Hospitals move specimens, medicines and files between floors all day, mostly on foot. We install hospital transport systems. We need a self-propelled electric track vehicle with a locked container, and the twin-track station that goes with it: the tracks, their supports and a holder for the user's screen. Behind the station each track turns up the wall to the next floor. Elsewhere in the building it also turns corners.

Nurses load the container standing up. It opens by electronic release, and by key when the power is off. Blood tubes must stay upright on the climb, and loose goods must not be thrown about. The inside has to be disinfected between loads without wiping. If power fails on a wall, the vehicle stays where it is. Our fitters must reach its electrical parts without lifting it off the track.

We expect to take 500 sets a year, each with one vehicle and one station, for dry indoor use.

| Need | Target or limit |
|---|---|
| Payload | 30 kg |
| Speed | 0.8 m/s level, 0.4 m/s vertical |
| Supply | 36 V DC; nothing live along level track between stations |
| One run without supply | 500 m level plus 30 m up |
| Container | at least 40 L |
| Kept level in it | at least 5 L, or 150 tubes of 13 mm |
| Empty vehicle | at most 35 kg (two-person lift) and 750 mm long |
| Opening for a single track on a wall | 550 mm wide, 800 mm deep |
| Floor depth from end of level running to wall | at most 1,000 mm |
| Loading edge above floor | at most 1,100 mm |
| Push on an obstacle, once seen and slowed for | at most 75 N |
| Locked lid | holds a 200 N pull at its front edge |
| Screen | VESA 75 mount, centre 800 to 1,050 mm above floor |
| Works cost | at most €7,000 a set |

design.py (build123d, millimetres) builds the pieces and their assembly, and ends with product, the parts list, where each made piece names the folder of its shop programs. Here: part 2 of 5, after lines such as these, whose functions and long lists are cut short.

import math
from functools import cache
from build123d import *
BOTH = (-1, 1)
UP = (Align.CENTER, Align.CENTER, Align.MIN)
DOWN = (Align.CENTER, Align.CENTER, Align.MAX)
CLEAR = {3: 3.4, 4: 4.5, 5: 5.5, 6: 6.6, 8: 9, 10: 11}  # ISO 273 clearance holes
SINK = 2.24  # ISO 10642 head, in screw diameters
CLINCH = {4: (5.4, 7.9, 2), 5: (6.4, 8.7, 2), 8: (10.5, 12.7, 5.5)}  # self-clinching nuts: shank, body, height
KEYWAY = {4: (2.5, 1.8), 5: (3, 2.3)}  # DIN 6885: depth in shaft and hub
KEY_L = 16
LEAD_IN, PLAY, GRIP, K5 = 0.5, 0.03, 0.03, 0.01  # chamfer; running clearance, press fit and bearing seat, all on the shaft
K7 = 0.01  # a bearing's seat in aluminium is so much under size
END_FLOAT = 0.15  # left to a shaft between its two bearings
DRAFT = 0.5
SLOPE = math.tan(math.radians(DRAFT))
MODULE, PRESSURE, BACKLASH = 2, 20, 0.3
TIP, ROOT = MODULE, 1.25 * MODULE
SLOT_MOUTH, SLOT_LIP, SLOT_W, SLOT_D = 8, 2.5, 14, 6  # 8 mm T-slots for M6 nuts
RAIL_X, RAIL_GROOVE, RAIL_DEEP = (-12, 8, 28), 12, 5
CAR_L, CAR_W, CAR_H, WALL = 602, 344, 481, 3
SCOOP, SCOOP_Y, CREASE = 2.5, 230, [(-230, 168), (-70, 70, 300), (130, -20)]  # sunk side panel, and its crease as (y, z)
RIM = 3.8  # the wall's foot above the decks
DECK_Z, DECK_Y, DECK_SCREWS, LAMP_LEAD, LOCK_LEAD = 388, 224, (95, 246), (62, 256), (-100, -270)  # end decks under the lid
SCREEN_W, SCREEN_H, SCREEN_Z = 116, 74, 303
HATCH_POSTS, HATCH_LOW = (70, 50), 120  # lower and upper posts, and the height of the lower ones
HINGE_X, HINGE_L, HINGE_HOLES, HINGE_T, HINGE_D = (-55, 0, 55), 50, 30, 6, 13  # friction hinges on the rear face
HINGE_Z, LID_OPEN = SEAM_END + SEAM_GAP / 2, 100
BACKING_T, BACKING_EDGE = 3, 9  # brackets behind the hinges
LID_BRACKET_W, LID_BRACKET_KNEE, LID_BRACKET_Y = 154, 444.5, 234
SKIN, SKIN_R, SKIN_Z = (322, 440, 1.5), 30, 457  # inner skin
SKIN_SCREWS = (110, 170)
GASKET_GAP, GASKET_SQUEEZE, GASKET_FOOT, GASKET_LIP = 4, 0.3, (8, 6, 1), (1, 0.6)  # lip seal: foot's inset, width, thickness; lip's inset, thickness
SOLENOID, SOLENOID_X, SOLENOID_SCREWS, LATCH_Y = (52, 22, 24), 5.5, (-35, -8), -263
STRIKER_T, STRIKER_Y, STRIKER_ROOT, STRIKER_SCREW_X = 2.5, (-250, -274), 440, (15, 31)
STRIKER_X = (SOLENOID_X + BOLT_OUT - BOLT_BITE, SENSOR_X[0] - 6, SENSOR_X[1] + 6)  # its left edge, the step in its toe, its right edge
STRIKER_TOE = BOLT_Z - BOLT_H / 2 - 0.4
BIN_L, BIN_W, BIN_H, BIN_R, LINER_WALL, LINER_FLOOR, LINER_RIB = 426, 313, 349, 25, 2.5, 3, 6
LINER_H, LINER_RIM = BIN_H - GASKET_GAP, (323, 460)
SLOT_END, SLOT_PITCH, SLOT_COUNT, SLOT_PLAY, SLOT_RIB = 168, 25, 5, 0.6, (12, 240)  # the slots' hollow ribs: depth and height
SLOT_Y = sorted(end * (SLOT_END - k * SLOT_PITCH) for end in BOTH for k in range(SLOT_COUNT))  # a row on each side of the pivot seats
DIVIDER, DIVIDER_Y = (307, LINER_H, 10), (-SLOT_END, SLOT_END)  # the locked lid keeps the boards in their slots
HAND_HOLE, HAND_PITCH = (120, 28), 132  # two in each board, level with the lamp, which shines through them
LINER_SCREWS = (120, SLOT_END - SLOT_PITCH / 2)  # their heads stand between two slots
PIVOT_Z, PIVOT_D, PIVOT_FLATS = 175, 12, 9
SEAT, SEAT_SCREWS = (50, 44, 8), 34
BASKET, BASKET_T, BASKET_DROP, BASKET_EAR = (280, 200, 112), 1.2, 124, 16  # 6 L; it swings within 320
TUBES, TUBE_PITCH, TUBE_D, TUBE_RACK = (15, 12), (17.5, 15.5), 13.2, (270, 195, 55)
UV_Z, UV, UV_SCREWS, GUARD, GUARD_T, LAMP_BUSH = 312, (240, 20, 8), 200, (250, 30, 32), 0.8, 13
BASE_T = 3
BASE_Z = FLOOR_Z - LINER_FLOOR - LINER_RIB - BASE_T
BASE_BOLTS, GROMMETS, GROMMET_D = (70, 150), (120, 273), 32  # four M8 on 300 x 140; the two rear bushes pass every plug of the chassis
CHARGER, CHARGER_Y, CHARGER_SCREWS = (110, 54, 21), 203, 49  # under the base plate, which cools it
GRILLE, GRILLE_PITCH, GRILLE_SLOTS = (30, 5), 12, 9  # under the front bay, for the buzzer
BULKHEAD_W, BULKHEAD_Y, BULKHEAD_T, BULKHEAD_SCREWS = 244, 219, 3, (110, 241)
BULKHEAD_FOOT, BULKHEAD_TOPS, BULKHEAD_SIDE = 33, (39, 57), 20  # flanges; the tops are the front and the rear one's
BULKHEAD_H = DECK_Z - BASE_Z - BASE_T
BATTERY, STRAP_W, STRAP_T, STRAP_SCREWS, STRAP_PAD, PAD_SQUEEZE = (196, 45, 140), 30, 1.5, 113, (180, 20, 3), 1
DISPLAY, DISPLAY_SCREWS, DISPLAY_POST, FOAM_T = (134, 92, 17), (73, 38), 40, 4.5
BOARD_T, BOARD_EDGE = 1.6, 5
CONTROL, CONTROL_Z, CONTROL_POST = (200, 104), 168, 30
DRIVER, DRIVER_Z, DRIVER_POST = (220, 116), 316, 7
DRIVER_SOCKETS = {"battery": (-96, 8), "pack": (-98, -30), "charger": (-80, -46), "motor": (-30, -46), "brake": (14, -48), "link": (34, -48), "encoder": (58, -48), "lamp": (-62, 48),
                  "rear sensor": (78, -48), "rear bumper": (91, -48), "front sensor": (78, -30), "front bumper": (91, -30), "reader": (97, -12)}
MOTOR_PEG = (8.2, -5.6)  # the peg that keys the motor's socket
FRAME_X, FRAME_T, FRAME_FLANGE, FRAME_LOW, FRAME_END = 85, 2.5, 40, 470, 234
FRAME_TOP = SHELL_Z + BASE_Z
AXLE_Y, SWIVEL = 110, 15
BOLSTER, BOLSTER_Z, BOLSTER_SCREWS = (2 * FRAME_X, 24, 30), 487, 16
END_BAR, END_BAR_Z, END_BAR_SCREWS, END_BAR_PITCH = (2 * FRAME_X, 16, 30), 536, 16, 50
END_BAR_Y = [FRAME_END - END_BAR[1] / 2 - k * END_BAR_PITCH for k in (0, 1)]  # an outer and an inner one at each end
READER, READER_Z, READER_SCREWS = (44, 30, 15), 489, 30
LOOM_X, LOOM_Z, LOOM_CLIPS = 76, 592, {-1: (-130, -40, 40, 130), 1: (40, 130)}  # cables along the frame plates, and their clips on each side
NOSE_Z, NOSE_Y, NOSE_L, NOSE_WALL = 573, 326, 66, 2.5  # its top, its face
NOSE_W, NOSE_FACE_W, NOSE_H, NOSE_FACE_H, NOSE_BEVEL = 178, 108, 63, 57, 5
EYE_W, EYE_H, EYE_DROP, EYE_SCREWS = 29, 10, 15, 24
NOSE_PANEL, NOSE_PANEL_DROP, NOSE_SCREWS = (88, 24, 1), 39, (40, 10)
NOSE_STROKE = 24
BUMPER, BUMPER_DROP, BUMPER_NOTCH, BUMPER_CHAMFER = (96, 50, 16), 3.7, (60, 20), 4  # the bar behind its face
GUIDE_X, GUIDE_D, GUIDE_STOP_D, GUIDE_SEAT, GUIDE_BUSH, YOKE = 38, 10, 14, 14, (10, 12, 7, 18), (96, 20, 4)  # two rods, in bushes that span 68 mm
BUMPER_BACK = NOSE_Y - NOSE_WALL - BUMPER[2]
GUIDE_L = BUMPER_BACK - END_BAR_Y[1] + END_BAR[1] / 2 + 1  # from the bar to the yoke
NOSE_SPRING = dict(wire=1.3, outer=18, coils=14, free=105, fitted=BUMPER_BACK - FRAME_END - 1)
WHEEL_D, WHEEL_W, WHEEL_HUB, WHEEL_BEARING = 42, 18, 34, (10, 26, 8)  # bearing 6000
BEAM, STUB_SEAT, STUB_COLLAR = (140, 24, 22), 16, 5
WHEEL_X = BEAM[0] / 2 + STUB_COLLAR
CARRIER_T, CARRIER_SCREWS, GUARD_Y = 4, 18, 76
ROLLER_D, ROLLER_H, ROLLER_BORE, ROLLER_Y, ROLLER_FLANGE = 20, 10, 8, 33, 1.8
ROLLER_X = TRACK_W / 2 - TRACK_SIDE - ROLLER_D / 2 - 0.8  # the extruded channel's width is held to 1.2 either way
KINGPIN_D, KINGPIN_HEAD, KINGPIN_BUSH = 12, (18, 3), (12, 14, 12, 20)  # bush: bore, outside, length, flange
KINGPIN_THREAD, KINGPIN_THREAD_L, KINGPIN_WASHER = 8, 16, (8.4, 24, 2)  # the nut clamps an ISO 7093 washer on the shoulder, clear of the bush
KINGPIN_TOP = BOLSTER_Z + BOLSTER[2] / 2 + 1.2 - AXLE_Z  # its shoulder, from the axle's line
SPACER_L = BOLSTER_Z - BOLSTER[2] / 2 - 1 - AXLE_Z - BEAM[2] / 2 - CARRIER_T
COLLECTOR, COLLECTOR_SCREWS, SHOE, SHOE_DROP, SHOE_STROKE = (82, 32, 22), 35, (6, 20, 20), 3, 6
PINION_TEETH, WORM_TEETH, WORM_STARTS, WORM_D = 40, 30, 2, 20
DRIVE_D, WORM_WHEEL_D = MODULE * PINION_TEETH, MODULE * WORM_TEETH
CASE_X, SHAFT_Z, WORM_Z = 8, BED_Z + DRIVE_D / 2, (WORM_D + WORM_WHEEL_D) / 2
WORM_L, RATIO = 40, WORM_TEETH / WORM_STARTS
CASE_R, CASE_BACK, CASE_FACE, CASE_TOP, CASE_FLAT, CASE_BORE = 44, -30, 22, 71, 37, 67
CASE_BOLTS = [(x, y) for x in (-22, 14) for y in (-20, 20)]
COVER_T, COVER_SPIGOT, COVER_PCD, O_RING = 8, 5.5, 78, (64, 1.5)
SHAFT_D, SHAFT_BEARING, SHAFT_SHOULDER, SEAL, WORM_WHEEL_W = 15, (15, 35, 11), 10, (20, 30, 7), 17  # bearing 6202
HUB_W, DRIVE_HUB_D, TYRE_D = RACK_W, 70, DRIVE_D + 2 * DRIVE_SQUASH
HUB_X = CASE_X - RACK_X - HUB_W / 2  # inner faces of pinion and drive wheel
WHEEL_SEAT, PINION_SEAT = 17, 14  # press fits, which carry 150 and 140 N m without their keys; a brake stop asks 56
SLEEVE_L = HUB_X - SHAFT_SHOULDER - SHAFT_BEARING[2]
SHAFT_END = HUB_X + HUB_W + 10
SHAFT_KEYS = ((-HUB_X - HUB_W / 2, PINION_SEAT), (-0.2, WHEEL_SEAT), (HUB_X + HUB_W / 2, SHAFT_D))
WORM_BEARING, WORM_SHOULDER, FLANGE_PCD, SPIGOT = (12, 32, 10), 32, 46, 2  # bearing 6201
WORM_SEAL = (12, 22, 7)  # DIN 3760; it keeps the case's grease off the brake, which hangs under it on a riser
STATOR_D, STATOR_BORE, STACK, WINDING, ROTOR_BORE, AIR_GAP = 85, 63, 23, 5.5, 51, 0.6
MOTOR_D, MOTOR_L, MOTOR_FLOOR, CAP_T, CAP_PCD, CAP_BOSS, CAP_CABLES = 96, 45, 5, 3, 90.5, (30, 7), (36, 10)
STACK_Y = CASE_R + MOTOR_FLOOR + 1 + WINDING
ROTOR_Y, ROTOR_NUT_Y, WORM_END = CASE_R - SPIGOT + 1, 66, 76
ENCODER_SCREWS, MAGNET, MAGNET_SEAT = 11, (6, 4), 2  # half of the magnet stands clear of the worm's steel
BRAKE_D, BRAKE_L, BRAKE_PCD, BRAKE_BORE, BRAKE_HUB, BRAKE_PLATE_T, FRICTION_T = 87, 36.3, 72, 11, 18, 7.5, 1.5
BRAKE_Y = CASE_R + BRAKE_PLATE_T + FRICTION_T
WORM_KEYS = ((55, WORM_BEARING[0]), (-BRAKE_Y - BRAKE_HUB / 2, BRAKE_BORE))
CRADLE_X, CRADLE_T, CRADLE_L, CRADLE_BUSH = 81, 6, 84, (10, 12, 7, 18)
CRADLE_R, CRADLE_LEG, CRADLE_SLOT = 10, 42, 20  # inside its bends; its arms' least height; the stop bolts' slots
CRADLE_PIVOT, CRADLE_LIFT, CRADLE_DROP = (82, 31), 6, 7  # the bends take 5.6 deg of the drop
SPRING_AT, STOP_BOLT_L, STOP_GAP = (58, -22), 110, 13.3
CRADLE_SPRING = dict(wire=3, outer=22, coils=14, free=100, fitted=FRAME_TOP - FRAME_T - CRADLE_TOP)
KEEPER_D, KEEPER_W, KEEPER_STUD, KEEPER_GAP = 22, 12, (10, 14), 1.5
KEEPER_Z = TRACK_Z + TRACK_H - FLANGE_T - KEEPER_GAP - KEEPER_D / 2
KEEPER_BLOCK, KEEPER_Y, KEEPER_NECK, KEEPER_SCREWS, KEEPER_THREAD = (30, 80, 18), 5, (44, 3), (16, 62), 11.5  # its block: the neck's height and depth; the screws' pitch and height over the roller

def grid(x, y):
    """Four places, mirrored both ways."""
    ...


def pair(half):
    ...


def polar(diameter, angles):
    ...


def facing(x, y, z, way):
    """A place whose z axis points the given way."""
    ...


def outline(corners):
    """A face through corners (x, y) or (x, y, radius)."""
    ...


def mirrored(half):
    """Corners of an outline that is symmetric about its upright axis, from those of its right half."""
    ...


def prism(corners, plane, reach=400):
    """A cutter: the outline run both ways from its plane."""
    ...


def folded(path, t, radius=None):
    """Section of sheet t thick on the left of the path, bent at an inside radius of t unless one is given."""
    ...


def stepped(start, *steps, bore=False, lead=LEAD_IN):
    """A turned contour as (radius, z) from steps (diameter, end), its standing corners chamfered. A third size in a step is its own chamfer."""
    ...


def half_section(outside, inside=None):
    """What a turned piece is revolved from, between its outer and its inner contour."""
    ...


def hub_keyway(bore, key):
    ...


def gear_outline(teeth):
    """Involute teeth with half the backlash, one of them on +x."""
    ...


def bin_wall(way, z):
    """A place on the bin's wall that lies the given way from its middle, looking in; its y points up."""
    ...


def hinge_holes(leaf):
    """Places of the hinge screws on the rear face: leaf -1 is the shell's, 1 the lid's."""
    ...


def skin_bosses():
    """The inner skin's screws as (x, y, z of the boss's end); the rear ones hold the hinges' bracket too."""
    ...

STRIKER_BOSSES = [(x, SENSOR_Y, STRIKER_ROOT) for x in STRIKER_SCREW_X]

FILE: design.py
@cache
def make_lid_skin():
    with BuildPart() as skin:
        with BuildSketch():
            RectangleRounded(*SKIN[:2], SKIN_R)
            with Locations(*[(x, y) for x, y, _ in skin_bosses()]):
                Circle(CLEAR[3] / 2, mode=Mode.SUBTRACT)
        extrude(amount=SKIN[2])
    return skin.part


@cache
def make_striker():
    """A channel that hangs from two bosses of the lid. Its toe is short under the bolt, to pass the key's cam, and long over the sensors."""
    (leg, toe), (left, step, right), low = STRIKER_Y, STRIKER_X, STRIKER_TOE - STRIKER_T
    with BuildPart() as striker:
        extrude(Plane.YZ.offset(left) * folded([(toe, low), (leg, low), (leg, STRIKER_ROOT), (toe, STRIKER_ROOT)], STRIKER_T), right - left, dir=(1, 0, 0))
        add(prism([(left - 1, toe - 1), (step, toe - 1), (step, LATCH_Y, 1.5), (left - 1, LATCH_Y)], Plane.XY.offset(low), 2 * STRIKER_T), mode=Mode.SUBTRACT)
        with Locations(*STRIKER_BOSSES):
            Hole(CLEAR[3] / 2, STRIKER_T)
    return striker.part


def behind_hinges(leaf):
    """Places on the inner face behind the hinge screws: the shell's wall tapers there, the lid's doesn't."""
    wall = RIM - 2 * SLOPE * (HINGE_Z - HINGE_HOLES / 2 - DECK_Z) if leaf < 0 else WALL
    return [hole * Pos(Z=-wall) * Rot(X=2 * DRAFT * (leaf < 0)) for hole in hinge_holes(leaf)]


@cache
def make_deck_bracket():
    """It leads the hinges' torque from the shell's wall into the deck and the bulkhead under it."""
    seat, floor = behind_hinges(-1)[0].position, DECK_Z + WALL
    wall = lambda z: (seat.Y + (z - seat.Z) * SLOPE, z)
    with BuildPart() as bracket:
        path = [(DECK_SCREWS[1] - BACKING_EDGE, floor), wall(floor), wall(seat.Z + BACKING_EDGE)]
        extrude(Plane.YZ * folded(path, BACKING_T), DECK_SCREWS[0] + BACKING_EDGE, both=True)
        with Locations(*behind_hinges(-1)):
            Hole(CLINCH[5][0] / 2, BACKING_T)
        with Locations(*[(side * DECK_SCREWS[0], DECK_SCREWS[1], floor + BACKING_T) for side in BOTH]):
            Hole(CLEAR[4] / 2, BACKING_T)
        with Locations((*LAMP_LEAD, floor + BACKING_T)):
            Hole(LAMP_BUSH / 2, BACKING_T)
    return bracket.part


@cache
def make_lid_bracket():
    """It leads the hinges' torque from the lid's rear wall to the two rear bosses."""
    seat, top, (x, y) = behind_hinges(1)[0].position, SKIN_Z + SKIN[2] + BACKING_T, SKIN_SCREWS
    wall = lambda z: (seat.Y - (z - seat.Z) * SLOPE, z)
    with BuildPart() as bracket:
        path = [wall(seat.Z - BACKING_EDGE), wall(LID_BRACKET_KNEE), (LID_BRACKET_Y, top), (y - BACKING_EDGE, top)]
        extrude(Plane.YZ * folded(path, BACKING_T), x + BACKING_EDGE, both=True)
        fan = [(x + BACKING_EDGE, y - BACKING_EDGE - 1), (x + BACKING_EDGE, y + BACKING_EDGE, 5), (LID_BRACKET_W / 2, LID_BRACKET_Y - 12, 10), (LID_BRACKET_W / 2, CAR_L / 2)]
        add(prism(mirrored(fan), Plane.XY.offset(top)), mode=Mode.INTERSECT)
        with Locations(*behind_hinges(1)):
            Hole(CLINCH[5][0] / 2, BACKING_T)
        with Locations((0, y, top)), GridLocations(2 * x, 0, 2, 1):
            Hole(CLEAR[3] / 2, BACKING_T)
    return bracket.part


@cache
def nose_body(inset=0):
    """The nose as a solid, its face on z = 0 and its top on y = 0; with an inset, the room inside it."""
    rows = [(0, NOSE_FACE_W, NOSE_FACE_H, 7), (14, 138, 59, 17), (34, 164, 61, 29), (NOSE_L, NOSE_W, NOSE_H, 38)]  # depth, width, height, lower corners
    with BuildPart() as body:
        for depth, wide, high, radius in rows:
            half = wide / 2 - inset * (1 if depth > 20 else 0.5)
            with BuildSketch(Plane.XY.offset(-depth - (inset if depth < NOSE_L else inset / 5))):
                add(outline(mirrored([(half, inset - high, radius - inset), (half, -inset - (NOSE_L - depth) * 2 * SLOPE, 5 - inset)])))
        loft()
        reach = NOSE_BEVEL + 2 + inset * 1.4
        add(prism([(-reach, 1), (1, -reach), (1, 1)], Plane.YZ), mode=Mode.SUBTRACT)  # bevel over the face
    return body.part


def nose_recesses():
    with BuildPart() as recesses:
        with BuildSketch():
            with Locations((0, -EYE_DROP)):
                SlotOverall(EYE_W, EYE_H)
        extrude(amount=-NOSE_WALL)
        with BuildSketch():
            with Locations((0, -NOSE_PANEL_DROP)):
                RectangleRounded(*NOSE_PANEL[:2], 2)
        extrude(amount=-NOSE_PANEL[2])
    return recesses.part


def nose_room():
    """Inside: two bosses for the sensor."""
    with BuildPart() as room:
        add(nose_body(NOSE_WALL))
        with Locations(*[(side * EYE_SCREWS, -EYE_DROP, -12) for side in BOTH]):
            Cone(2.9, 3.1, 12, align=UP, mode=Mode.SUBTRACT)
            Cone(1.2, 1.05, 12 - NOSE_WALL, align=UP)
    return room.part


def nose_screws(drop=0):
    """Places of the two screws in the nose's top, or so far under it."""
    x, back = NOSE_SCREWS
    return [facing(side * x, -drop, -back, (0, 1, 0)) for side in BOTH]


@cache
def make_nose():
    with BuildPart() as nose:
        add(nose_body())
        add(nose_room(), mode=Mode.SUBTRACT)
        add(nose_recesses(), mode=Mode.SUBTRACT)
        with Locations(*nose_screws()):
            Hole(CLEAR[3] / 2, 2 * NOSE_WALL)
    return nose.part


def guide_seats():
    """On the bumper bar's back, looking toward the frame; in the nose's coordinates."""
    return [facing(side * GUIDE_X, END_BAR_Z - NOSE_Z, BUMPER_BACK - NOSE_Y, (0, 0, -1)) for side in BOTH]


@cache
def make_bumper_bar():
    """It backs the nose's whole face, but for a notch round the sensor."""
    (wide, high, thick), (notch, deep), top = BUMPER, BUMPER_NOTCH, -BUMPER_DROP
    with BuildPart() as bar:
        with BuildSketch(Plane.XY.offset(-NOSE_WALL)):
            add(outline(mirrored([(wide / 2, top - high), (wide / 2, top), (notch / 2, top), (notch / 2, top - deep)])))
        extrude(amount=-thick)
        chamfer(bar.edges().group_by(Axis.Z)[-1].group_by(Axis.Y)[-1], BUMPER_CHAMFER)
        with Locations(*guide_seats()):
            CounterSinkHole(GUIDE_D / 2, GUIDE_D / 2 + LEAD_IN, thick, 90)
        with Locations(*nose_screws(BUMPER_DROP)):
            Hole(3 / 2, 9)
    return bar.part


GUIDE_STOP, GUIDE_THREAD = NOSE_SPRING["fitted"] - NOSE_STROKE, 14
NOSE_GUIDE = stepped(-GUIDE_SEAT, (GUIDE_D + GRIP, 0), (GUIDE_STOP_D, GUIDE_STOP), (GUIDE_D - PLAY, GUIDE_L), (4.4, GUIDE_L + 2), (6, GUIDE_L + GUIDE_THREAD, 0.7)), None


@cache
def make_nose_guide():
    """Its thick length guides the spring, and ends the stroke on the outer bush."""
    return turned(NOSE_GUIDE)


@cache
def make_nose_yoke():
    """It ties the guides' inner ends together, stops them against the inner bushes, and there holds the switch closed."""
    with BuildPart() as yoke:
        with BuildSketch():
            SlotOverall(*YOKE[:2])
            with Locations(*pair(GUIDE_X)):
                Circle(CLEAR[6] / 2, mode=Mode.SUBTRACT)
        extrude(amount=YOKE[2])
    return yoke.part


# ---------------------------------------------------------------- bin, basket and end bays

def bin_body(wall=0, floor=0, top=LINER_H):
    """The bin's room, from its floor; with a wall and a floor, the liner's outside."""
    with BuildPart() as body:
        with BuildSketch(Plane.XY.offset(-floor)):
            grow = wall - (BIN_H / 2 + floor) * SLOPE
            RectangleRounded(BIN_W + 2 * grow, BIN_L + 2 * grow, BIN_R + grow)
        extrude(amount=top + floor, taper=-DRAFT)
        fillet(body.edges().group_by(Axis.Z)[0], 8 + wall)
    return body.part


def slot_ribs(inset=0):
    """Rows of ribs on the side walls form the retaining boards' slots; with an inset, the hollows behind them."""
    deep, high = SLOT_RIB
    wide = SLOT_PITCH - DIVIDER[2] - SLOT_PLAY - 2 * high * SLOPE
    row = sorted({y + k * SLOT_PITCH / 2 for y in SLOT_Y for k in BOTH})
    with BuildPart() as ribs:
        with BuildSketch(Plane.XY.offset(high - inset)):
            with Locations(*[(side * BIN_W / 2, y) for side in BOTH for y in row]):
                RectangleRounded(2 * (deep - inset), wide - 2 * inset, LINER_WALL + 1 - inset)
        extrude(amount=-high - 2 * LINER_FLOOR, taper=-DRAFT)
    return ribs.part


def liner_outside():
    with BuildPart() as outside:
        add(bin_body(LINER_WALL, LINER_FLOOR))
        add(slot_ribs(LINER_WALL), mode=Mode.SUBTRACT)
        with BuildSketch(Plane.XY.offset(LINER_H)):
            RectangleRounded(*LINER_RIM, SKIN_R)
        extrude(amount=-LINER_WALL)  # rim
        with BuildSketch(Plane.XY.offset(-LINER_FLOOR - LINER_RIB)):  # ribs that stand on the base plate
            with GridLocations(0, 60, 1, 7):
                Rectangle(280, 1.8)
            with GridLocations(90, 0, 4, 1):
                Rectangle(1.8, 390)
            Circle(6 / 2)  # foot of the sprue
        extrude(amount=LINER_RIB + 1, taper=-2 * DRAFT)
        with Locations(*[(x, y, -LINER_FLOOR - LINER_RIB) for x, y in grid(*LINER_SCREWS)]):
            Cone(5, 5.2, LINER_RIB + 1, align=UP)
            Cone(CLEAR[5] / 2 + 0.2, CLEAR[5] / 2, LINER_RIB + LINER_FLOOR, align=UP, mode=Mode.SUBTRACT)
    return outside.part


def liner_room():
    with BuildPart() as room:
        add(bin_body(top=LINER_H + 1))
        add(slot_ribs(), mode=Mode.SUBTRACT)
    return room.part


def liner_holes():
    """Drilled holes as (place, diameter): the pivot seats' and the lamp's screws, and the lamp's lead."""
    seats = [bin_wall((side, 0), PIVOT_Z) * Pos(k * SEAT_SCREWS / 2, 0) for side in BOTH for k in BOTH]
    lamp = [bin_wall((0, 1), UV_Z) * Pos(k * UV_SCREWS / 2, 0) for k in BOTH]
    return [(place, CLEAR[4]) for place in seats + lamp] + [(bin_wall((0, 1), UV_Z) * Pos(LAMP_LEAD[0], 0), 6)]


@cache
def make_liner():
    with BuildPart() as liner:
        add(liner_outside())
        add(liner_room(), mode=Mode.SUBTRACT)
        for place, d in liner_holes():
            with Locations(place):
                Hole(d / 2, 2 * LINER_WALL)
    return liner.part


@cache
def make_retaining_board():
    wide, high, thick = DIVIDER
    with BuildPart() as board:
        with BuildSketch():
            add(outline(mirrored([(wide / 2, 0, 12), (wide / 2, high, 20)])))
            with Locations((0, UV_Z)), GridLocations(HAND_PITCH, 0, 2, 1):
                SlotOverall(*HAND_HOLE, mode=Mode.SUBTRACT)
        extrude(amount=thick)
    return board.part


def seat_outline():
    """A keyhole: the pivot's flats pass its throat only while the basket hangs square in the bin."""
    wide, high, _ = SEAT
    with BuildSketch() as seat:
        RectangleRounded(wide, high, 6)
        Circle(PIVOT_D / 2 + 0.1, mode=Mode.SUBTRACT)
        add(outline(mirrored([(PIVOT_FLATS / 2 + 0.25, 0), (PIVOT_FLATS / 2 + 0.25, high / 2 - 8), (PIVOT_FLATS / 2 + 5, high / 2 + 1)])), mode=Mode.SUBTRACT)
    return seat.sketch


@cache
def make_pivot_seat():
    with BuildPart() as seat:
        extrude(seat_outline(), SEAT[2])
        with GridLocations(SEAT_SCREWS, 0, 2, 1):
            Hole(4 / 2)
    return seat.part


PIVOT_COLLAR = BIN_W / 2 - SEAT[2] - 0.3 - BASKET[0] / 2
PIVOT_COLLAR_D = 16
PIVOT_PIN = stepped(0, (PIVOT_COLLAR_D + GRIP, PIVOT_COLLAR), (PIVOT_D, PIVOT_COLLAR + SEAT[2] - 1)), stepped(0, (5, PIVOT_COLLAR + SEAT[2] - 1), bore=True, lead=0)


@cache
def make_basket_pivot():
    """Its collar is knurled, to turn the damper's plastic hub."""
    with BuildPart() as pivot:
        revolve(half_section(*PIVOT_PIN), Axis.Z)
        with Locations(*[(side * (PIVOT_FLATS / 2 + 5), 0, PIVOT_COLLAR) for side in BOTH]):
            Box(10, 20, SEAT[2], align=UP, mode=Mode.SUBTRACT)
    return pivot.part


@cache
def make_basket():
    """A folded tray; its two ends rise to the pivots on the x axis."""
    (wide, long, deep), t = BASKET, BASKET_T
    rim, flat_x, flat_y = deep - BASKET_DROP, wide / 2 - 2 * t - 0.5, long / 2 - 2 * t - 0.5
    tray = lambda half, top: folded([(-half, top), (-half, -BASKET_DROP), (half, -BASKET_DROP), (half, top)], t)
    with BuildPart() as basket:
        extrude(Plane.XZ * tray(wide / 2, 2 * BASKET_EAR), flat_y, both=True)
        add(prism(mirrored([(long, -BASKET_DROP), (long, rim), (3 * BASKET_EAR, rim, 20), (BASKET_EAR, BASKET_EAR, 12)]), Plane.YZ), mode=Mode.INTERSECT)
        extrude(Plane.YZ * tray(long / 2, rim), flat_x, both=True)
        with Locations(Plane.YZ):
            Hole(CLEAR[5] / 2)
    return basket.part


def tube_rack_body(inset=0):
    wide, long, high = TUBE_RACK
    with BuildPart() as body:
        with BuildSketch():
            RectangleRounded(wide - 2 * inset, long - 2 * inset, 5 - inset)
        extrude(amount=high - inset, taper=DRAFT)
    return body.part


@cache
def make_tube_rack():
    with BuildPart() as rack:
        add(tube_rack_body())
        add(tube_rack_body(2), mode=Mode.SUBTRACT)
        with Locations((0, 0, TUBE_RACK[2])), GridLocations(*TUBE_PITCH, *TUBES):
            Hole(TUBE_D / 2, 3)
    return rack.part


@cache
def make_lamp_guard():
    """A hood with a slotted front; its back lies between lamp and wall."""
    long, high, deep = GUARD
    with BuildPart() as guard:
        extrude(Plane.YZ * folded([(-high / 2, 0), (high / 2, 0), (high / 2, deep), (-high / 2, deep)], GUARD_T), long / 2, both=True)
        with BuildSketch():
            with GridLocations(UV_SCREWS, 0, 2, 1):
                Circle(CLEAR[4] / 2)
            with Locations((LAMP_LEAD[0], 0)):
                Circle(8 / 2)
        extrude(amount=GUARD_T, mode=Mode.SUBTRACT)
        with BuildSketch(Plane.XY.offset(deep)):
            with Locations((0, -2)), GridLocations(13, 0, 18, 1):
                SlotOverall(18, 9, rotation=90)
        extrude(amount=-GUARD_T, mode=Mode.SUBTRACT)
    return guard.part


@cache
def make_base_plate():
    """Its edge locates the shell's skirt."""
    side, end = CAR_W / 2 - SCOOP - WALL - 1.4, CAR_L / 2 - WALL - 1.4
    with BuildPart() as plate:
        with BuildSketch():
            add(outline(mirrored([(141, -end, 6), (side, -190, 200), (side, 190, 200), (141, end, 6)])))
            with Locations(*grid(*BASE_BOLTS)):
                Circle(CLEAR[8] / 2, mode=Mode.SUBTRACT)
            with Locations(*grid(*BULKHEAD_SCREWS)):
                Circle(CLEAR[5] / 2, mode=Mode.SUBTRACT)
            with Locations(*grid(*LINER_SCREWS)):
                Circle(CLINCH[5][0] / 2, mode=Mode.SUBTRACT)
            with Locations((0, CHARGER_Y)), Locations(*pair(CHARGER_SCREWS)):
                Circle(CLINCH[4][0] / 2, mode=Mode.SUBTRACT)
            with Locations((0, GROMMETS[1])), Locations(*pair(GROMMETS[0])):
                Circle(GROMMET_D / 2, mode=Mode.SUBTRACT)
            with Locations((0, -GROMMETS[1])), GridLocations(GRILLE_PITCH, 0, GRILLE_SLOTS, 1):
                SlotOverall(*GRILLE, rotation=90, mode=Mode.SUBTRACT)
            with Locations((0, SPRING_AT[1])), Locations(*pair(SPRING_AT[0])):
                Circle(20 / 2, mode=Mode.SUBTRACT)  # over the stop bolts' heads
            with GridLocations(0, 120, 1, 3):
                RectangleRounded(70, 90, 15, mode=Mode.SUBTRACT)
        extrude(amount=BASE_T)
    return plate.part


def on_web(z, spots):
    """From spots about the height z in the shell to places on a bulkhead's web."""
    return [(x, z + up - BASE_Z - BASE_T) for x, up in spots]


def board_holes(size):
    """One in each corner; the drive board has a fifth between its sockets."""
    x, y = (length / 2 - BOARD_EDGE for length in size)
    return grid(x, y) + [(0, -y)] * (size == DRIVER)


BATTERY_TOP = BASE_Z + BASE_T + BULKHEAD_T + BATTERY[2]
STRAP_DROP = STRAP_W / 2 + 6
STRAP_Z, STRAP_RISE = BATTERY_TOP - STRAP_DROP, BATTERY[1] + STRAP_PAD[2] - PAD_SQUEEZE


def bulkhead(top, web_holes, top_holes):
    """A channel that stands on the base plate and carries a deck; its flanges point to +y."""
    with BuildPart() as wall:
        extrude(Plane.YZ * folded([(top, BULKHEAD_H), (0, BULKHEAD_H), (0, 0), (BULKHEAD_FOOT, 0)], BULKHEAD_T), BULKHEAD_W / 2, both=True)
        with Locations((0, BULKHEAD_SCREWS[1] - BULKHEAD_Y)), GridLocations(2 * BULKHEAD_SCREWS[0], 0, 2, 1):
            Hole(CLINCH[5][0] / 2, BULKHEAD_T)
        with Locations(*[(x, DECK_SCREWS[1] - BULKHEAD_Y, BULKHEAD_H) for x in (-DECK_SCREWS[0], DECK_SCREWS[0], *top_holes)]):
            Hole(CLINCH[4][0] / 2, BULKHEAD_T)
        with BuildSketch(Plane.XZ):
            for spots, d in web_holes:
                with Locations(*spots):
                    Circle(d / 2)
        extrude(amount=-BULKHEAD_T, mode=Mode.SUBTRACT)
    return wall.part


@cache
def make_front_bulkhead():
    """On a riser the load lies against it, so its sides are flanged too."""
    relief = 2 * BULKHEAD_T + 0.5
    half = BULKHEAD_W / 2 + relief
    with BuildPart() as wall:
        add(bulkhead(BULKHEAD_TOPS[0], [(on_web(SCREEN_Z, grid(*DISPLAY_SCREWS)) + on_web(CONTROL_Z, board_holes(CONTROL)), CLEAR[3])], [-x for x in SOLENOID_SCREWS]))
        for path in ([(-half, BULKHEAD_SIDE), (-half, 0), (-BULKHEAD_W / 2, 0)], [(BULKHEAD_W / 2, 0), (half, 0), (half, BULKHEAD_SIDE)]):
            extrude(Pos(Z=relief) * folded(path, BULKHEAD_T), BULKHEAD_H - 2 * relief, dir=(0, 0, 1))
    return wall.part


@cache
def make_rear_bulkhead():
    holes = [(on_web(DRIVER_Z, board_holes(DRIVER)), 4.2), (on_web(STRAP_Z, pair(STRAP_SCREWS)), CLINCH[4][0]), (on_web(HATCH_LOW, pair(board_holes(DRIVER)[3][0])), CLEAR[3])]
    with BuildPart() as wall:
        add(bulkhead(BULKHEAD_TOPS[1], holes, []))
        with Locations((LAMP_LEAD[0], LAMP_LEAD[1] - BULKHEAD_Y, BULKHEAD_H)):
            Hole(LAMP_BUSH / 2, BULKHEAD_T)
    return wall.part


@cache
def make_battery_strap():
    """Over a foam pad it draws the battery against the bulkhead, and its tab folds over the battery's top."""
    half = BATTERY[0] / 2 + 0.5
    with BuildPart() as strap:
        extrude(Plane.XZ * folded(mirrored([(-BULKHEAD_W / 2, 0), (-half, 0), (-half, STRAP_RISE)]), STRAP_T), STRAP_W / 2, both=True)
        extrude(Plane.YZ * folded([(0, STRAP_RISE), (STRAP_DROP, STRAP_RISE), (STRAP_DROP, STRAP_RISE - 25)], STRAP_T), STRAP_W, both=True)
        with GridLocations(2 * STRAP_SCREWS, 0, 2, 1):
            Hole(CLEAR[4] / 2)
    return strap.part


@cache
def make_screen_gasket():
    with BuildPart() as gasket:
        with BuildSketch():
            RectangleRounded(DISPLAY[0] - 2, DISPLAY[1] - 2, 4)
            RectangleRounded(SCREEN_W + 2, SCREEN_H + 2, 2, mode=Mode.SUBTRACT)
        extrude(amount=FOAM_T)
    return gasket.part


def bare_board(size, pegs=()):
    with BuildPart() as board:
        with BuildSketch():
            RectangleRounded(*size, 3)
            with Locations(*board_holes(size)):
                Circle(3.2 / 2, mode=Mode.SUBTRACT)
            for peg in pegs:
                with Locations(peg):
                    Circle(1.8 / 2, mode=Mode.SUBTRACT)
        extrude(amount=BOARD_T)
    return board.part


@cache
def make_control_board():
    return bare_board(CONTROL)


@cache
def make_drive_board():
    return bare_board(DRIVER, [Vector(DRIVER_SOCKETS["motor"]) + Vector(MOTOR_PEG)])


# ---------------------------------------------------------------- frame and running gear

def bolster_screws():
    """The frame plate's screws into bolsters and end bars, as (y, z)."""
    return ([(end * AXLE_Y, BOLSTER_Z + k * BOLSTER_SCREWS / 2) for end in BOTH for k in BOTH],
            [(end * y, END_BAR_Z + k * END_BAR_SCREWS / 2) for end in BOTH for y in END_BAR_Y for k in BOTH])

@cache
def make_frame_plate():
    """Its web's inner face lies on x = 0 and its flange's top on z = 0; it fits either side."""
    low, shoulder, flange_y = FRAME_LOW - FRAME_TOP, END_BAR_Z + 20 - FRAME_TOP, BASE_BOLTS[1] + 20
    side = [(AXLE_Y + 16, low, 10), (FRAME_END, END_BAR_Z - 20 - FRAME_TOP, 5), (FRAME_END, shoulder, 5), (flange_y, -16, 5), (flange_y, 1)]
    in_bolsters, in_end_bars = bolster_screws()
    pivots = [(end * CRADLE_PIVOT[0], SHAFT_Z + CRADLE_PIVOT[1]) for end in BOTH]
    with BuildPart() as plate:
        extrude(Plane.XZ * folded([(FRAME_T, low), (FRAME_T, 0), (-FRAME_FLANGE, 0)], FRAME_T), FRAME_END, both=True)
        add(prism(mirrored(side), Plane.YZ), mode=Mode.INTERSECT)
        with BuildSketch(Plane.YZ.shift_origin((0, 0, -FRAME_TOP))):
            for spots, d in ((in_bolsters + pivots, CLEAR[6]), (in_end_bars, CLEAR[5]), ([(k * READER_SCREWS / 2, READER_Z) for k in BOTH], CLINCH[4][0])):
                with Locations(*spots):
                    Circle(d / 2)
            with Locations((0, 555)), GridLocations(104, 0, 3, 1):
                RectangleRounded(84, 56, 16)  # windows
        extrude(amount=FRAME_T, mode=Mode.SUBTRACT)
        with Locations(*[(x - FRAME_X, end * y) for x, y in (BASE_BOLTS, SPRING_AT) for end in BOTH]):
            Hole(CLINCH[8][0] / 2, FRAME_T)
    return plate.part


def end_holes(bar, pitch):
    """Places of the two tapped holes in each end of a cross member."""
    return [facing(side * bar[0] / 2, 0, k * pitch / 2, (side, 0, 0)) for side in BOTH for k in BOTH]


@cache
def make_bolster():
    with BuildPart() as bolster:
        Box(*BOLSTER)
        with Locations(*[facing(0, 0, end * BOLSTER[2] / 2, (0, 0, end)) for end in BOTH]):
            CounterSinkHole(KINGPIN_BUSH[1] / 2, KINGPIN_BUSH[1] / 2 + LEAD_IN, counter_sink_angle=90)
        with Locations(*end_holes(BOLSTER, BOLSTER_SCREWS)):
            Hole(6 / 2, 16)
    return bolster.part


@cache
def make_end_bar():
    with BuildPart() as bar:
        Box(*END_BAR)
        with Locations(*[facing(side * GUIDE_X, face * END_BAR[1] / 2, 0, (0, face, 0)) for side in BOTH for face in BOTH]):
            CounterSinkHole(GUIDE_BUSH[1] / 2, GUIDE_BUSH[1] / 2 + LEAD_IN, counter_sink_angle=90)
        with Locations(Plane.XZ):
            Hole(12 / 2)  # M12 x 1; the inner bars hold the bumper switches here
        with Locations(*end_holes(END_BAR, END_BAR_SCREWS)):
            Hole(5 / 2, 12)
    return bar.part


def collector_holes():
    return [facing(RAIL_X[1] + k * COLLECTOR_SCREWS, BEAM[1] / 2, 0, (0, 1, 0)) for k in BOTH]


@cache
def make_axle_beam():
    with BuildPart() as beam:
        Box(*BEAM)
        with Locations(facing(0, 0, -BEAM[2] / 2, (0, 0, -1))):
            CounterBoreHole(KINGPIN_D / 2, KINGPIN_HEAD[0] / 2 + 1, KINGPIN_HEAD[1])
        with Locations(*[facing(side * BEAM[0] / 2, 0, 0, (side, 0, 0)) for side in BOTH]):
            CounterSinkHole(WHEEL_BEARING[0] / 2, WHEEL_BEARING[0] / 2 + LEAD_IN, STUB_SEAT + 2, 90)
        with GridLocations(2 * CARRIER_SCREWS, 0, 2, 1):
            Hole(5 / 2)
        with Locations(*collector_holes()):
            Hole(5 / 2, 12)
    return beam.part


@cache
def make_roller_carrier():
    """Four ears for the guide rollers, and a guard bar toward the car's end."""
    ear, inner, arm, spine = ROLLER_X + 8, WHEEL_X - 2, 58, BEAM[1] / 2
    near, far = ROLLER_Y - 9, ROLLER_Y + 9
    with BuildPart() as carrier:
        with BuildSketch():
            add(outline(mirrored([(arm, -spine, 6), (arm, -far, 4), (ear, -far, 6), (ear, -near, 6), (inner, -near, 3), (inner, near, 3),
                                  (ear, near, 6), (ear, far, 6), (inner, far, 3), (inner, GUARD_Y, 4)])))
            add(outline(mirrored([(arm, spine, 6), (arm, GUARD_Y - 10, 6)])), mode=Mode.SUBTRACT)
            Circle(KINGPIN_D / 2 + 0.15, mode=Mode.SUBTRACT)
            with GridLocations(2 * CARRIER_SCREWS, 0, 2, 1):
                Circle(CLEAR[5] / 2, mode=Mode.SUBTRACT)
            with Locations(*grid(ROLLER_X, ROLLER_Y)):
                Circle(4 / 2, mode=Mode.SUBTRACT)
        extrude(amount=CARRIER_T)
    return carrier.part


# Turned pieces: outer and inner contour of each
KINGPIN = stepped(-BEAM[2] / 2, (KINGPIN_HEAD[0], KINGPIN_HEAD[1] - BEAM[2] / 2), (KINGPIN_D + GRIP, BEAM[2] / 2), (KINGPIN_D - PLAY, KINGPIN_TOP), (KINGPIN_THREAD - 2, KINGPIN_TOP + 3), (KINGPIN_THREAD, KINGPIN_TOP + KINGPIN_THREAD_L)), None
KINGPIN_SPACER = stepped(0, (20, SPACER_L)), stepped(0, (12.1, SPACER_L), bore=True)
STUB_GROOVE = STUB_COLLAR + WHEEL_W
STUB_AXLE = stepped(-STUB_SEAT, (WHEEL_BEARING[0] + GRIP, 0), (14, STUB_COLLAR), (WHEEL_BEARING[0], STUB_GROOVE + 3)), None
WHEEL_HUB_SECTION = stepped(0, (WHEEL_HUB, WHEEL_W), lead=0), stepped(0, (WHEEL_BEARING[1] - K7, WHEEL_BEARING[2]), (23, WHEEL_W - WHEEL_BEARING[2], 0), (WHEEL_BEARING[1] - K7, WHEEL_W), bore=True)
ROLLER = stepped(0, (ROLLER_D, ROLLER_H), lead=1), stepped(0, (ROLLER_BORE, ROLLER_H), bore=True, lead=0.3)
ROLLER_SLEEVE_L = ROLLER_FLANGE + ROLLER_H + 0.2
ROLLER_SLEEVE = stepped(0, (12, ROLLER_FLANGE), (ROLLER_BORE - 0.1, ROLLER_SLEEVE_L), lead=0.3), stepped(0, (4.2, ROLLER_SLEEVE_L), bore=True, lead=0)


def turned(contours):
    with BuildPart() as piece:
        revolve(half_section(*contours), Axis.Z)
    return piece.part


@cache
def make_kingpin():
    return turned(KINGPIN)


@cache
def make_kingpin_spacer():
    return turned(KINGPIN_SPACER)


@cache
def make_stub_axle():
    with BuildPart() as stub:
        revolve(half_section(*STUB_AXLE), Axis.Z)
        with BuildSketch(Plane.XY.offset(STUB_GROOVE)):  # DIN 471 groove
            Circle(WHEEL_BEARING[0])
            Circle(9.6 / 2, mode=Mode.SUBTRACT)
        extrude(amount=1.1, mode=Mode.SUBTRACT)
    return stub.part


@cache
def make_wheel_hub():
    return turned(WHEEL_HUB_SECTION)


def tyre(outside, inside, wide):
    with BuildPart() as ring:
        revolve(Plane.XZ * outline([(inside / 2, 0), (outside / 2, 0, 1.5), (outside / 2, wide, 1.5), (inside / 2, wide)]), Axis.Z)
    return ring.part


@cache
def make_wheel_tyre():
    return tyre(WHEEL_D, WHEEL_HUB, WHEEL_W)


@cache
def make_guide_roller():
    return turned(ROLLER)


@cache
def make_roller_sleeve():
    return turned(ROLLER_SLEEVE)


def coil(spring):
    return turned([stepped(0, (spring["outer"] - 2 * k * spring["wire"], spring["fitted"]), lead=0) for k in (0, 1)])


@cache
def make_nose_spring():
    return coil(NOSE_SPRING)


@cache
def make_cradle_spring():
    return coil(CRADLE_SPRING)


# ---------------------------------------------------------------- drive

COVER_SCREWS = polar(COVER_PCD, (20, 160, 220, 320))
FLANGE_SCREWS = polar(FLANGE_PCD, (45, 135, 225, 315))
BRAKE_SCREWS = polar(BRAKE_PCD, (90, 210, 330))
CAP_SCREWS = polar(CAP_PCD, (45, 135, 225, 315))
CAP_HOLES = polar(2 * CAP_CABLES[0], (60, 120))
BEARING_END = SHAFT_SHOULDER + SHAFT_BEARING[2]


def keel():
    """Corners of two facets under the gear case and its cover, which clear the track's bed however the cradle stands."""
    reach = math.degrees(math.acos(CASE_FLAT / CASE_R)) + CRADLE_DROP
    left, right = polar(2 * CASE_R, (-90 - reach, -90 + reach))
    return left, (0, -CASE_FLAT / math.cos(math.radians(CRADLE_DROP))), right


def under_keel():
    left, middle, right = keel()
    return [left, middle, right, (right[0], -2 * CASE_R), (left[0], -2 * CASE_R)]


def case_outline():
    """The gear case seen along the output shaft."""
    with BuildSketch() as shape:
        Circle(CASE_R)
        Rectangle(2 * CASE_R, CASE_TOP, align=(Align.CENTER, Align.MIN))
        add(outline(under_keel()), mode=Mode.SUBTRACT)
    return shape.sketch


def worm_end(end):
    """On an end face of the case, looking out along the worm; its y points up."""
    return Plane((0, end * CASE_R, WORM_Z), x_dir=(-end, 0, 0), z_dir=(0, end, 0)).location


@cache
def make_gear_case():
    """It is packed with grease for life. A lip seal closes the worm's bore toward the brake, and a sealed bearing toward the motor."""
    bores = stepped(CASE_BACK, (SEAL[1], CASE_BACK + SEAL[2]), (SEAL[1], -BEARING_END, 0), (SHAFT_BEARING[1] - K7, -SHAFT_SHOULDER), (CASE_BORE, CASE_FACE, 1), bore=True)
    with BuildPart() as case:
        extrude(Plane.YZ.offset(CASE_BACK) * case_outline(), CASE_FACE - CASE_BACK)
        revolve(outline([(z, r) for r, z in bores] + [(CASE_FACE, 0), (CASE_BACK, 0)]), Axis.X, mode=Mode.SUBTRACT)
        with Locations(*[worm_end(end) for end in BOTH]):
            CounterSinkHole((WORM_BEARING[1] - K7) / 2, WORM_BEARING[1] / 2 + LEAD_IN, counter_sink_angle=90)
            with Locations(*FLANGE_SCREWS):
                Hole(5 / 2, 9)
        with Locations(Plane.YZ.offset(CASE_FACE)), Locations(*COVER_SCREWS):
            Hole(4 / 2, 10)
        with Locations(*[(x, y, CASE_TOP) for x, y in CASE_BOLTS]):
            Hole(6 / 2, 12)
    return case.part


GEAR_COVER = (stepped(SHAFT_SHOULDER, (44, CASE_FACE - COVER_SPIGOT), (CASE_BORE - PLAY, CASE_FACE), (2 * CASE_R, CASE_FACE + COVER_T)),
              stepped(SHAFT_SHOULDER, (SHAFT_BEARING[1] - K7, BEARING_END + END_FLOAT), (SEAL[1], CASE_FACE + COVER_T), bore=True))
O_GROOVE = (CASE_BORE - 2.3, CASE_FACE - 3.6, 2.1)  # diameter, start, width


@cache
def make_gear_cover():
    with BuildPart() as cover:
        revolve(half_section(*GEAR_COVER), Axis.Z)
        with BuildSketch(Plane.XY.offset(O_GROOVE[1])):
            Circle(CASE_R)
            Circle(O_GROOVE[0] / 2, mode=Mode.SUBTRACT)
        extrude(amount=O_GROOVE[2], mode=Mode.SUBTRACT)
        add(prism(under_keel(), Plane.XY), mode=Mode.SUBTRACT)
        with Locations(*[(x, y, CASE_FACE + COVER_T) for x, y in COVER_SCREWS]):
            CounterBoreHole(CLEAR[4] / 2, 8 / 2, 4.4)
    return cover.part


def shaft_keyway(z, diameter, key):
    """Cutter for a closed keyway on a shaft's +y side."""
    with BuildPart() as keyway:
        with BuildSketch(Plane.XZ.offset(KEYWAY[key][0] - diameter / 2)):
            with Locations((0, z)):
                SlotOverall(KEY_L, key, rotation=90)
        extrude(amount=-key)
    return keyway.part


SEAT_END = HUB_X + HUB_W - 0.5
OUTPUT_SHAFT = stepped(-SHAFT_END, (12, -SEAT_END - 3, 1), (9.3, -SEAT_END), (PINION_SEAT + GRIP, 0.5 - HUB_X), (SHAFT_D - PLAY, -BEARING_END), (SHAFT_D + K5, -SHAFT_SHOULDER), (21, -WORM_WHEEL_W / 2, 0.3),
                       (WHEEL_SEAT + GRIP, WORM_WHEEL_W / 2, 0.3), (SHAFT_D + K5, BEARING_END), (SHAFT_D - PLAY, SEAT_END), (9.3, SEAT_END + 3), (12, SHAFT_END, 1)), None


@cache
def make_output_shaft():
    with BuildPart() as shaft:
        revolve(half_section(*OUTPUT_SHAFT), Axis.Z)
        add([shaft_keyway(z, d, 5) for z, d in SHAFT_KEYS], mode=Mode.SUBTRACT)
    return shaft.part


SEAL_SLEEVE = stepped(0, (SEAL[0], SLEEVE_L), lead=0.8), stepped(0, (SHAFT_D + 0.1, SLEEVE_L), bore=True, lead=0.3)


@cache
def make_seal_sleeve():
    return turned(SEAL_SLEEVE)


def shaft_bore(d):
    return stepped(0, (d, HUB_W), bore=True)


LIGHTENING = polar(48, range(0, 360, 60)), 14  # places, diameter


def keyed_disc(face, bore):
    """A wheel for the output shaft's ends: keyed, with six lightening holes."""
    with BuildPart() as disc:
        extrude(face, HUB_W)
        revolve(half_section(shaft_bore(bore)), Axis.Z, mode=Mode.SUBTRACT)
        extrude(hub_keyway(bore, 5), HUB_W, mode=Mode.SUBTRACT)
        with Locations(*LIGHTENING[0]):
            Hole(LIGHTENING[1] / 2)
    return disc.part


@cache
def make_pinion():
    return keyed_disc(gear_outline(PINION_TEETH), PINION_SEAT)


@cache
def make_drive_hub():
    with BuildSketch() as rim:
        Circle(DRIVE_HUB_D / 2)
    return keyed_disc(rim.sketch, SHAFT_D)


@cache
def make_drive_tyre():
    return tyre(TYRE_D, DRIVE_HUB_D, HUB_W)


ROTOR_END = STACK_Y + STACK + 2
ROTOR_HUB = (stepped(ROTOR_Y, (22, STACK_Y - 4), (ROTOR_BORE + 4, STACK_Y - 2), (ROTOR_BORE - PLAY, ROTOR_END)),
             stepped(ROTOR_Y, (WORM_BEARING[0], ROTOR_NUT_Y), (44, ROTOR_END), bore=True))


@cache
def make_rotor_hub():
    with BuildPart() as hub:
        revolve(half_section(*ROTOR_HUB), Axis.Z)
        extrude(Pos(0, 0, ROTOR_Y) * hub_keyway(WORM_BEARING[0], 4), ROTOR_NUT_Y - ROTOR_Y, mode=Mode.SUBTRACT)
    return hub.part


MOTOR_HOUSING = (stepped(-SPIGOT, (WORM_BEARING[1] - PLAY, 0), (MOTOR_D, MOTOR_L)),
                 stepped(-SPIGOT, (26, MOTOR_FLOOR), (STATOR_D - 2.5, STACK_Y - CASE_R, 0.2), (STATOR_D + 0.05, MOTOR_L), bore=True))


@cache
def make_motor_housing():
    with BuildPart() as housing:
        revolve(half_section(*MOTOR_HOUSING), Axis.Z)
        with Locations(*[(x, y, MOTOR_FLOOR) for x, y in FLANGE_SCREWS]):
            CounterSinkHole(CLEAR[5] / 2, 5 * SINK / 2, counter_sink_angle=90)
        with Locations(*[(x, y, MOTOR_L) for x, y in CAP_SCREWS]):
            Hole(3 / 2, 8)
    return housing.part


MOTOR_CAP = stepped(-CAP_BOSS[1], (CAP_BOSS[0], -1), (STATOR_D, 0, 0.3), (MOTOR_D, CAP_T)), None


@cache
def make_motor_cap():
    with BuildPart() as cap:
        revolve(half_section(*MOTOR_CAP), Axis.Z)
        with Locations(*[(x, y, CAP_T) for x, y in CAP_SCREWS]):
            Hole(CLEAR[3] / 2)
        with Locations(*CAP_HOLES):
            Hole(CAP_CABLES[1] / 2)
        with GridLocations(2 * ENCODER_SCREWS, 0, 2, 1):
            Hole(3 / 2)
    return cap.part


BRAKE_PLATE = stepped(END_FLOAT - SPIGOT, (WORM_BEARING[1] - PLAY, 0), (BRAKE_D, BRAKE_PLATE_T)), stepped(END_FLOAT - SPIGOT, (26, -SPIGOT / 2), (WORM_SEAL[1], BRAKE_PLATE_T), bore=True)


@cache
def make_brake_plate():
    """It carries the brake and the worm's seal. Its screws lie sunk under the brake's friction plate, which gives the disc an unbroken face."""
    with BuildPart() as plate:
        revolve(half_section(*BRAKE_PLATE), Axis.Z)
        with Locations(*[(x, y, BRAKE_PLATE_T) for x, y in FLANGE_SCREWS]):
            CounterBoreHole(CLEAR[5] / 2, 10 / 2, 3.5)
        with Locations(*BRAKE_SCREWS):
            Hole(4 / 2)
    return plate.part


KEEPER = Plane.YZ.shift_origin((0, 0, KEEPER_Z)).offset(CRADLE_T - CRADLE_X).location  # on the left arm's inner face, level with the roller
KEEPER_HOLES = [(KEEPER_Y + k * KEEPER_SCREWS[0] / 2, KEEPER_SCREWS[1]) for k in BOTH]


@cache
def make_keeper_block():
    """It hangs from the cradle's left arm; its neck passes the edge of the track's flange."""
    (wide, high, thick), (neck, relief) = KEEPER_BLOCK, KEEPER_NECK
    with BuildPart() as block:
        with Locations((KEEPER_Y, -KEEPER_D / 2)):
            Box(wide, high, thick, align=(Align.CENTER, Align.MIN, Align.MIN))
            Box(wide, neck, relief, align=(Align.CENTER, Align.MIN, Align.MIN), mode=Mode.SUBTRACT)
        Hole(KEEPER_STUD[0] / 2)
        with Locations(*[facing(x, y, 0, (0, 0, -1)) for x, y in KEEPER_HOLES]):
            Hole(5 / 2, KEEPER_THREAD)
    return block.part


@cache
def folded_cradle():
    """A channel over the gear case, with two arms that reach back to the pivots."""
    (y, z), top, half = CRADLE_PIVOT, CASE_TOP + CRADLE_T, CRADLE_L / 2
    with BuildPart() as cradle:
        extrude(Plane.XZ * folded(mirrored([(CRADLE_X, z - 12), (CRADLE_X, top)]), CRADLE_T, CRADLE_R), y + 12, both=True)
        add(prism([(-half, top + 1), (-half, top - CRADLE_LEG, 8), (y - 20, z - 12, 20), (y + 12, z - 12, 10), (y + 12, z + 8, 10), (half, CASE_TOP - CRADLE_R - 3, 4), (half, top + 1)], Plane.YZ), mode=Mode.INTERSECT)
        with Locations((CASE_X, 0, top)), Locations(*CASE_BOLTS):
            Hole(CLEAR[6] / 2, CRADLE_T)
    return cradle.part


@cache
def make_cradle():
    with BuildPart() as cradle:
        add(folded_cradle())
        with Locations(facing(0, *CRADLE_PIVOT, (1, 0, 0))):
            Hole(CRADLE_BUSH[1] / 2)
        with Locations(Pos(Z=-SHAFT_Z) * KEEPER), Locations(*KEEPER_HOLES):
            Hole(CLEAR[5] / 2, CRADLE_T)
        with BuildSketch(Plane.XY.offset(CASE_TOP)), Locations(*[(side * SPRING_AT[0], SPRING_AT[1]) for side in BOTH]):
            SlotOverall(CRADLE_SLOT, CLEAR[8], rotation=90)
        extrude(amount=CRADLE_T, mode=Mode.SUBTRACT)
    return cradle.part


CRADLE_COLLAR = FRAME_X - CRADLE_X - 1.2
CRADLE_PIN = stepped(0, (18, CRADLE_COLLAR), (CRADLE_BUSH[0] - PLAY, CRADLE_COLLAR + 8)), stepped(0, (6, CRADLE_COLLAR + 8), bore=True, lead=0)


@cache
def make_cradle_pin():
    return turned(CRADLE_PIN)


# ---------------------------------------------------------------- standard parts

HEADS = {"ISO4762": {3: (5.5, 3), 4: (7, 4), 5: (8.5, 5), 6: (10, 6)}, "ISO7380": {3: (5.7, 1.65), 4: (7.6, 2.2), 5: (9.5, 2.75), 8: (14, 4.4)}}
HEX_KEYS = {"ISO4762": {3: 2.5, 4: 3, 5: 4, 6: 5}, "ISO7380": {3: 2, 4: 2.5, 5: 3, 8: 5}, "ISO10642": {3: 2, 5: 3, 6: 4}, "ISO4026": {6: 3}}
NUTS = {"ISO4035": {10: (16, 5), 12: (18, 6)}, "ISO7040": {6: (10, 5.2, 7), 8: (13, 6.8, 9.2)}}  # across flats, hexagon's height, full height
WASHERS = {10: (10.5, 20, 2), 12: (13, 24, 2.5)}
BEARINGS = {6000: (WHEEL_BEARING, 15.1), 6201: (WORM_BEARING, 18.4), 6202: (SHAFT_BEARING, 21.4)}  # and the inner ring's outside
SLOT_NUT = (13.5, 10, 4.2)


def named(part, name):
    """The part, labelled with the name under which it is sold."""
    part.label = name
    return part


def ring(bore, outside, high, z=0):
    return turned([stepped(z, (d, z + high), lead=0) for d in (outside, bore)])


def hexagon(flats, high, bore, z=0):
    with BuildPart() as bar:
        with BuildSketch(Plane.XY.offset(z)):
            RegularPolygon(flats / 2, 6, major_radius=False)
            if bore:
                Circle(bore / 2, mode=Mode.SUBTRACT)
        extrude(amount=high)
    return bar.part


@cache
def screw(standard, d, length):
    """Its head bears on z = 0, and its shank points down."""
    wide, high = HEADS.get(standard, {}).get(d, (d, 0))
    head = {"ISO4762": [(d / 2, 0), (wide / 2, 0), (wide / 2, 0.9 * high), (0.45 * wide, high)],
            "ISO7380": [(d / 2, 0), (wide / 2, 0), (wide / 2, 0.15 * high), (0.45 * wide, 0.4 * high), (0.2 * wide, high)],
            "ISO10642": [(d / 2, d * (1 - SINK) / 2), (d * SINK / 2, 0)]}.get(standard, [(d / 2, 0)])
    with BuildPart() as bolt:
        revolve(half_section([(0.4 * d, -length), (d / 2, 0.1 * d - length), *head]), Axis.Z)
        if standard == "ISO4017":
            add(hexagon(13, 5.3, 0))
        else:
            deep = 0.55 * high or 0.44 * d
            add(hexagon(HEX_KEYS[standard][d], deep, 0, high - deep), mode=Mode.SUBTRACT)
    return named(bolt.part, f"{standard} M{d}x{length}")


def security_screw(d, length):
    """A countersunk screw with a pin in its socket."""
    with BuildPart() as bolt:
        add(screw("ISO10642", d, length))
        Cylinder(d / 8, d / 2, align=DOWN)
    return bolt.part


@cache
def tapping_screw(length):
    return named(turned(([(0.3, -length), (1.45, 2.3 - length), (1.45, 0), (2.75, 0), (2.75, 1.4), (1.8, 2.4)], None)), f"TAPPING 2.9x{length}")


@cache
def nut(standard, d, fine=""):
    flats, high, *full = NUTS[standard][d]
    with BuildPart() as body:
        add(hexagon(flats, high, d))
        for top in full:
            add(ring(d, 0.88 * flats, top - high, high))
    return named(body.part, f"{standard} M{d}{fine}")


@cache
def washer(d):
    return named(ring(*WASHERS[d]), f"ISO7089 M{d}")


@cache
def clinch_nut(d):
    shank, body, high = CLINCH[d]
    return named(turned((stepped(-0.9, (shank, 0), (body, high), lead=0), stepped(-0.9, (d, high), lead=0))), f"CLINCH M{d}")


@cache
def bearing_ring(number, outer):
    (bore, outside, wide), between = BEARINGS[number]
    faces = (stepped(0, (outside, wide), lead=0.3), stepped(0, (between + 0.2, wide), lead=0)) if outer else (stepped(0, (between, wide), lead=0), stepped(0, (bore, wide), bore=True, lead=0.3))
    return named(turned(faces), f"BEARING {number}")


@cache
def bush(bore, outside, length, flange):
    """Its flange seats on z = 0."""
    return turned((stepped(1 - length, (outside, 0), (flange, 1), lead=0), stepped(1 - length, (bore + 0.04, 1), lead=0)))


@cache
def parallel_key(size):
    """It lies as in a shaft's +y side, with its underside on y = 0."""
    with BuildPart() as key:
        with BuildSketch(Plane.XZ):
            SlotOverall(KEY_L, size, rotation=90)
        extrude(amount=-size)
    return key.part


def circlip(groove):
    with BuildPart() as clip:
        add(ring(groove, groove + 4, 1))
        Box(2.4, groove, 2, align=(Align.CENTER, Align.MAX, Align.CENTER), mode=Mode.SUBTRACT)
    return clip.part


def slot_nut():
    """Its shoulders bear on the slot's lips at z = 0; the slot runs along y."""
    with BuildPart() as block:
        Box(*SLOT_NUT, align=DOWN)
        Box(SLOT_MOUTH - 0.2, SLOT_NUT[1], 1.6, align=UP)
        Cylinder(6 / 2, 20, mode=Mode.SUBTRACT)
    return block.part


def shaft_seal(size):
    """Its air side lies on z = 0."""
    bore, outside, wide = size[0] / 2, size[1] / 2, size[2]
    with BuildPart() as seal:
        revolve(Plane.XZ * outline([(bore + 1.5, 0), (outside, 0), (outside, wide), (outside - 1.2, wide), (outside - 1.2, 2), (bore + 2.3, 2), (bore + 2.3, 6.5), (bore + 1.3, 6.5), (bore, 5)]), Axis.Z)
    return seal.part


def snap_bush(d, panel, tail):
    hole = d / 2
    with BuildPart() as snap:
        add(turned(([(hole - 0.5, -tail), (hole + 0.5, 0), (hole, 0), (hole, panel), (hole + 2, panel), (hole + 2, panel + 1.5)], stepped(-tail, (d - 2.4, panel + 1.5), bore=True, lead=0.3))))
        with Locations((0, 0, panel)), PolarLocations(hole, 6):
            Box(6, d / 10, 10, align=DOWN, mode=Mode.SUBTRACT)  # between its fingers
    return snap.part


def cable_clip():
    """Its pad lies on z = 0, and the cable runs along x."""
    reach = FRAME_X - LOOM_X
    with BuildPart() as clip:
        add(slab((14, 14, 2), 2))
        Box(6, 9, reach + 4.5, align=UP)
        with Locations(facing(0, 0, reach, (1, 0, 0))):
            Hole(6.4 / 2)
    return clip.part


def male_post(length):
    """Its stud points down from z = 0."""
    with BuildPart() as post:
        add(hexagon(5.5, length, 0))
        Cylinder(3 / 2, 6, align=DOWN)
        with Locations((0, 0, length)):
            Hole(3 / 2, 10)
    return post.part


def lid_gasket():
    """A strip stuck round the lid's skin; its thin lip leans out, and is bent up a little by the liner's rim."""
    (foot, wide, thick), (tip, lip), low = GASKET_FOOT, GASKET_LIP, -GASKET_GAP - GASKET_SQUEEZE
    inside_skin = lambda inset: RectangleRounded(SKIN[0] - 2 * inset, SKIN[1] - 2 * inset, SKIN_R - inset)
    with BuildPart() as gasket:
        for behind, mode in ((0, Mode.ADD), (2 * lip, Mode.SUBTRACT)):
            for inset, z in ((tip, low), (foot, -thick)):
                with BuildSketch(Plane.XY.offset(z)):
                    inside_skin(inset + behind)
            loft(mode=mode)
        with BuildSketch():
            inside_skin(foot)
            offset(amount=-wide, mode=Mode.SUBTRACT)
        extrude(amount=-thick)
    return gasket.part


# ---------------------------------------------------------------- bought units

def slab(size, radius, holes=(), d=0, z=0):
    """A block with round corners and through holes."""
    with BuildPart() as block:
        with BuildSketch(Plane.XY.offset(z)):
            RectangleRounded(*size[:2], radius)
            for spot in holes:
                with Locations(spot):
                    Circle(d / 2, mode=Mode.SUBTRACT)
        extrude(amount=size[2])
    return block.part


WORM_SEAT = WORM_SHOULDER + WORM_BEARING[2]
BRAKE_GROOVE = -BRAKE_Y - BRAKE_HUB - 1.1


def worm_shaft():
    steps = stepped(BRAKE_GROOVE - 2, (BRAKE_BORE - PLAY, -BRAKE_Y), (WORM_BEARING[0] - PLAY, -WORM_SEAT, 0), (WORM_BEARING[0] + K5, -WORM_SHOULDER), (17, -WORM_L / 2), (WORM_D, WORM_L / 2, 1.5),
                    (17, WORM_SHOULDER), (WORM_BEARING[0] + K5, WORM_SEAT), (WORM_BEARING[0] - PLAY, ROTOR_NUT_Y - 0.5), (7.7, ROTOR_NUT_Y + 2), (10, WORM_END, 1))
    with BuildPart() as worm:
        revolve(half_section(steps), Axis.Z)
        add([shaft_keyway(z, d, 4) for z, d in WORM_KEYS], mode=Mode.SUBTRACT)
        add(ring(10.5, 2 * BRAKE_BORE, 1.1, BRAKE_GROOVE), mode=Mode.SUBTRACT)  # DIN 471 groove
        with Locations((0, 0, WORM_END)):
            Hole(MAGNET[0] / 2 + 0.025, MAGNET_SEAT)
    return worm.part


def worm_wheel():
    half = WORM_WHEEL_W / 2
    with BuildPart() as wheel:
        revolve(half_section(stepped(-half, (WORM_WHEEL_D + 2 * ROOT, half)), stepped(-half, (WHEEL_SEAT, half), bore=True)), Axis.Z)
        Torus(WORM_Z, WORM_D / 2 + BACKLASH, mode=Mode.SUBTRACT)
        extrude(hub_keyway(WHEEL_SEAT, 5), half, both=True, mode=Mode.SUBTRACT)
    return wheel.part


def stator_stack():
    with BuildPart() as stack:
        add(ring(STATOR_BORE, STATOR_D, STACK))
        with PolarLocations(STATOR_BORE / 2, 18):
            Box(2.4, 1.2, STACK, align=UP, mode=Mode.SUBTRACT)  # slot mouths
    return stack.part
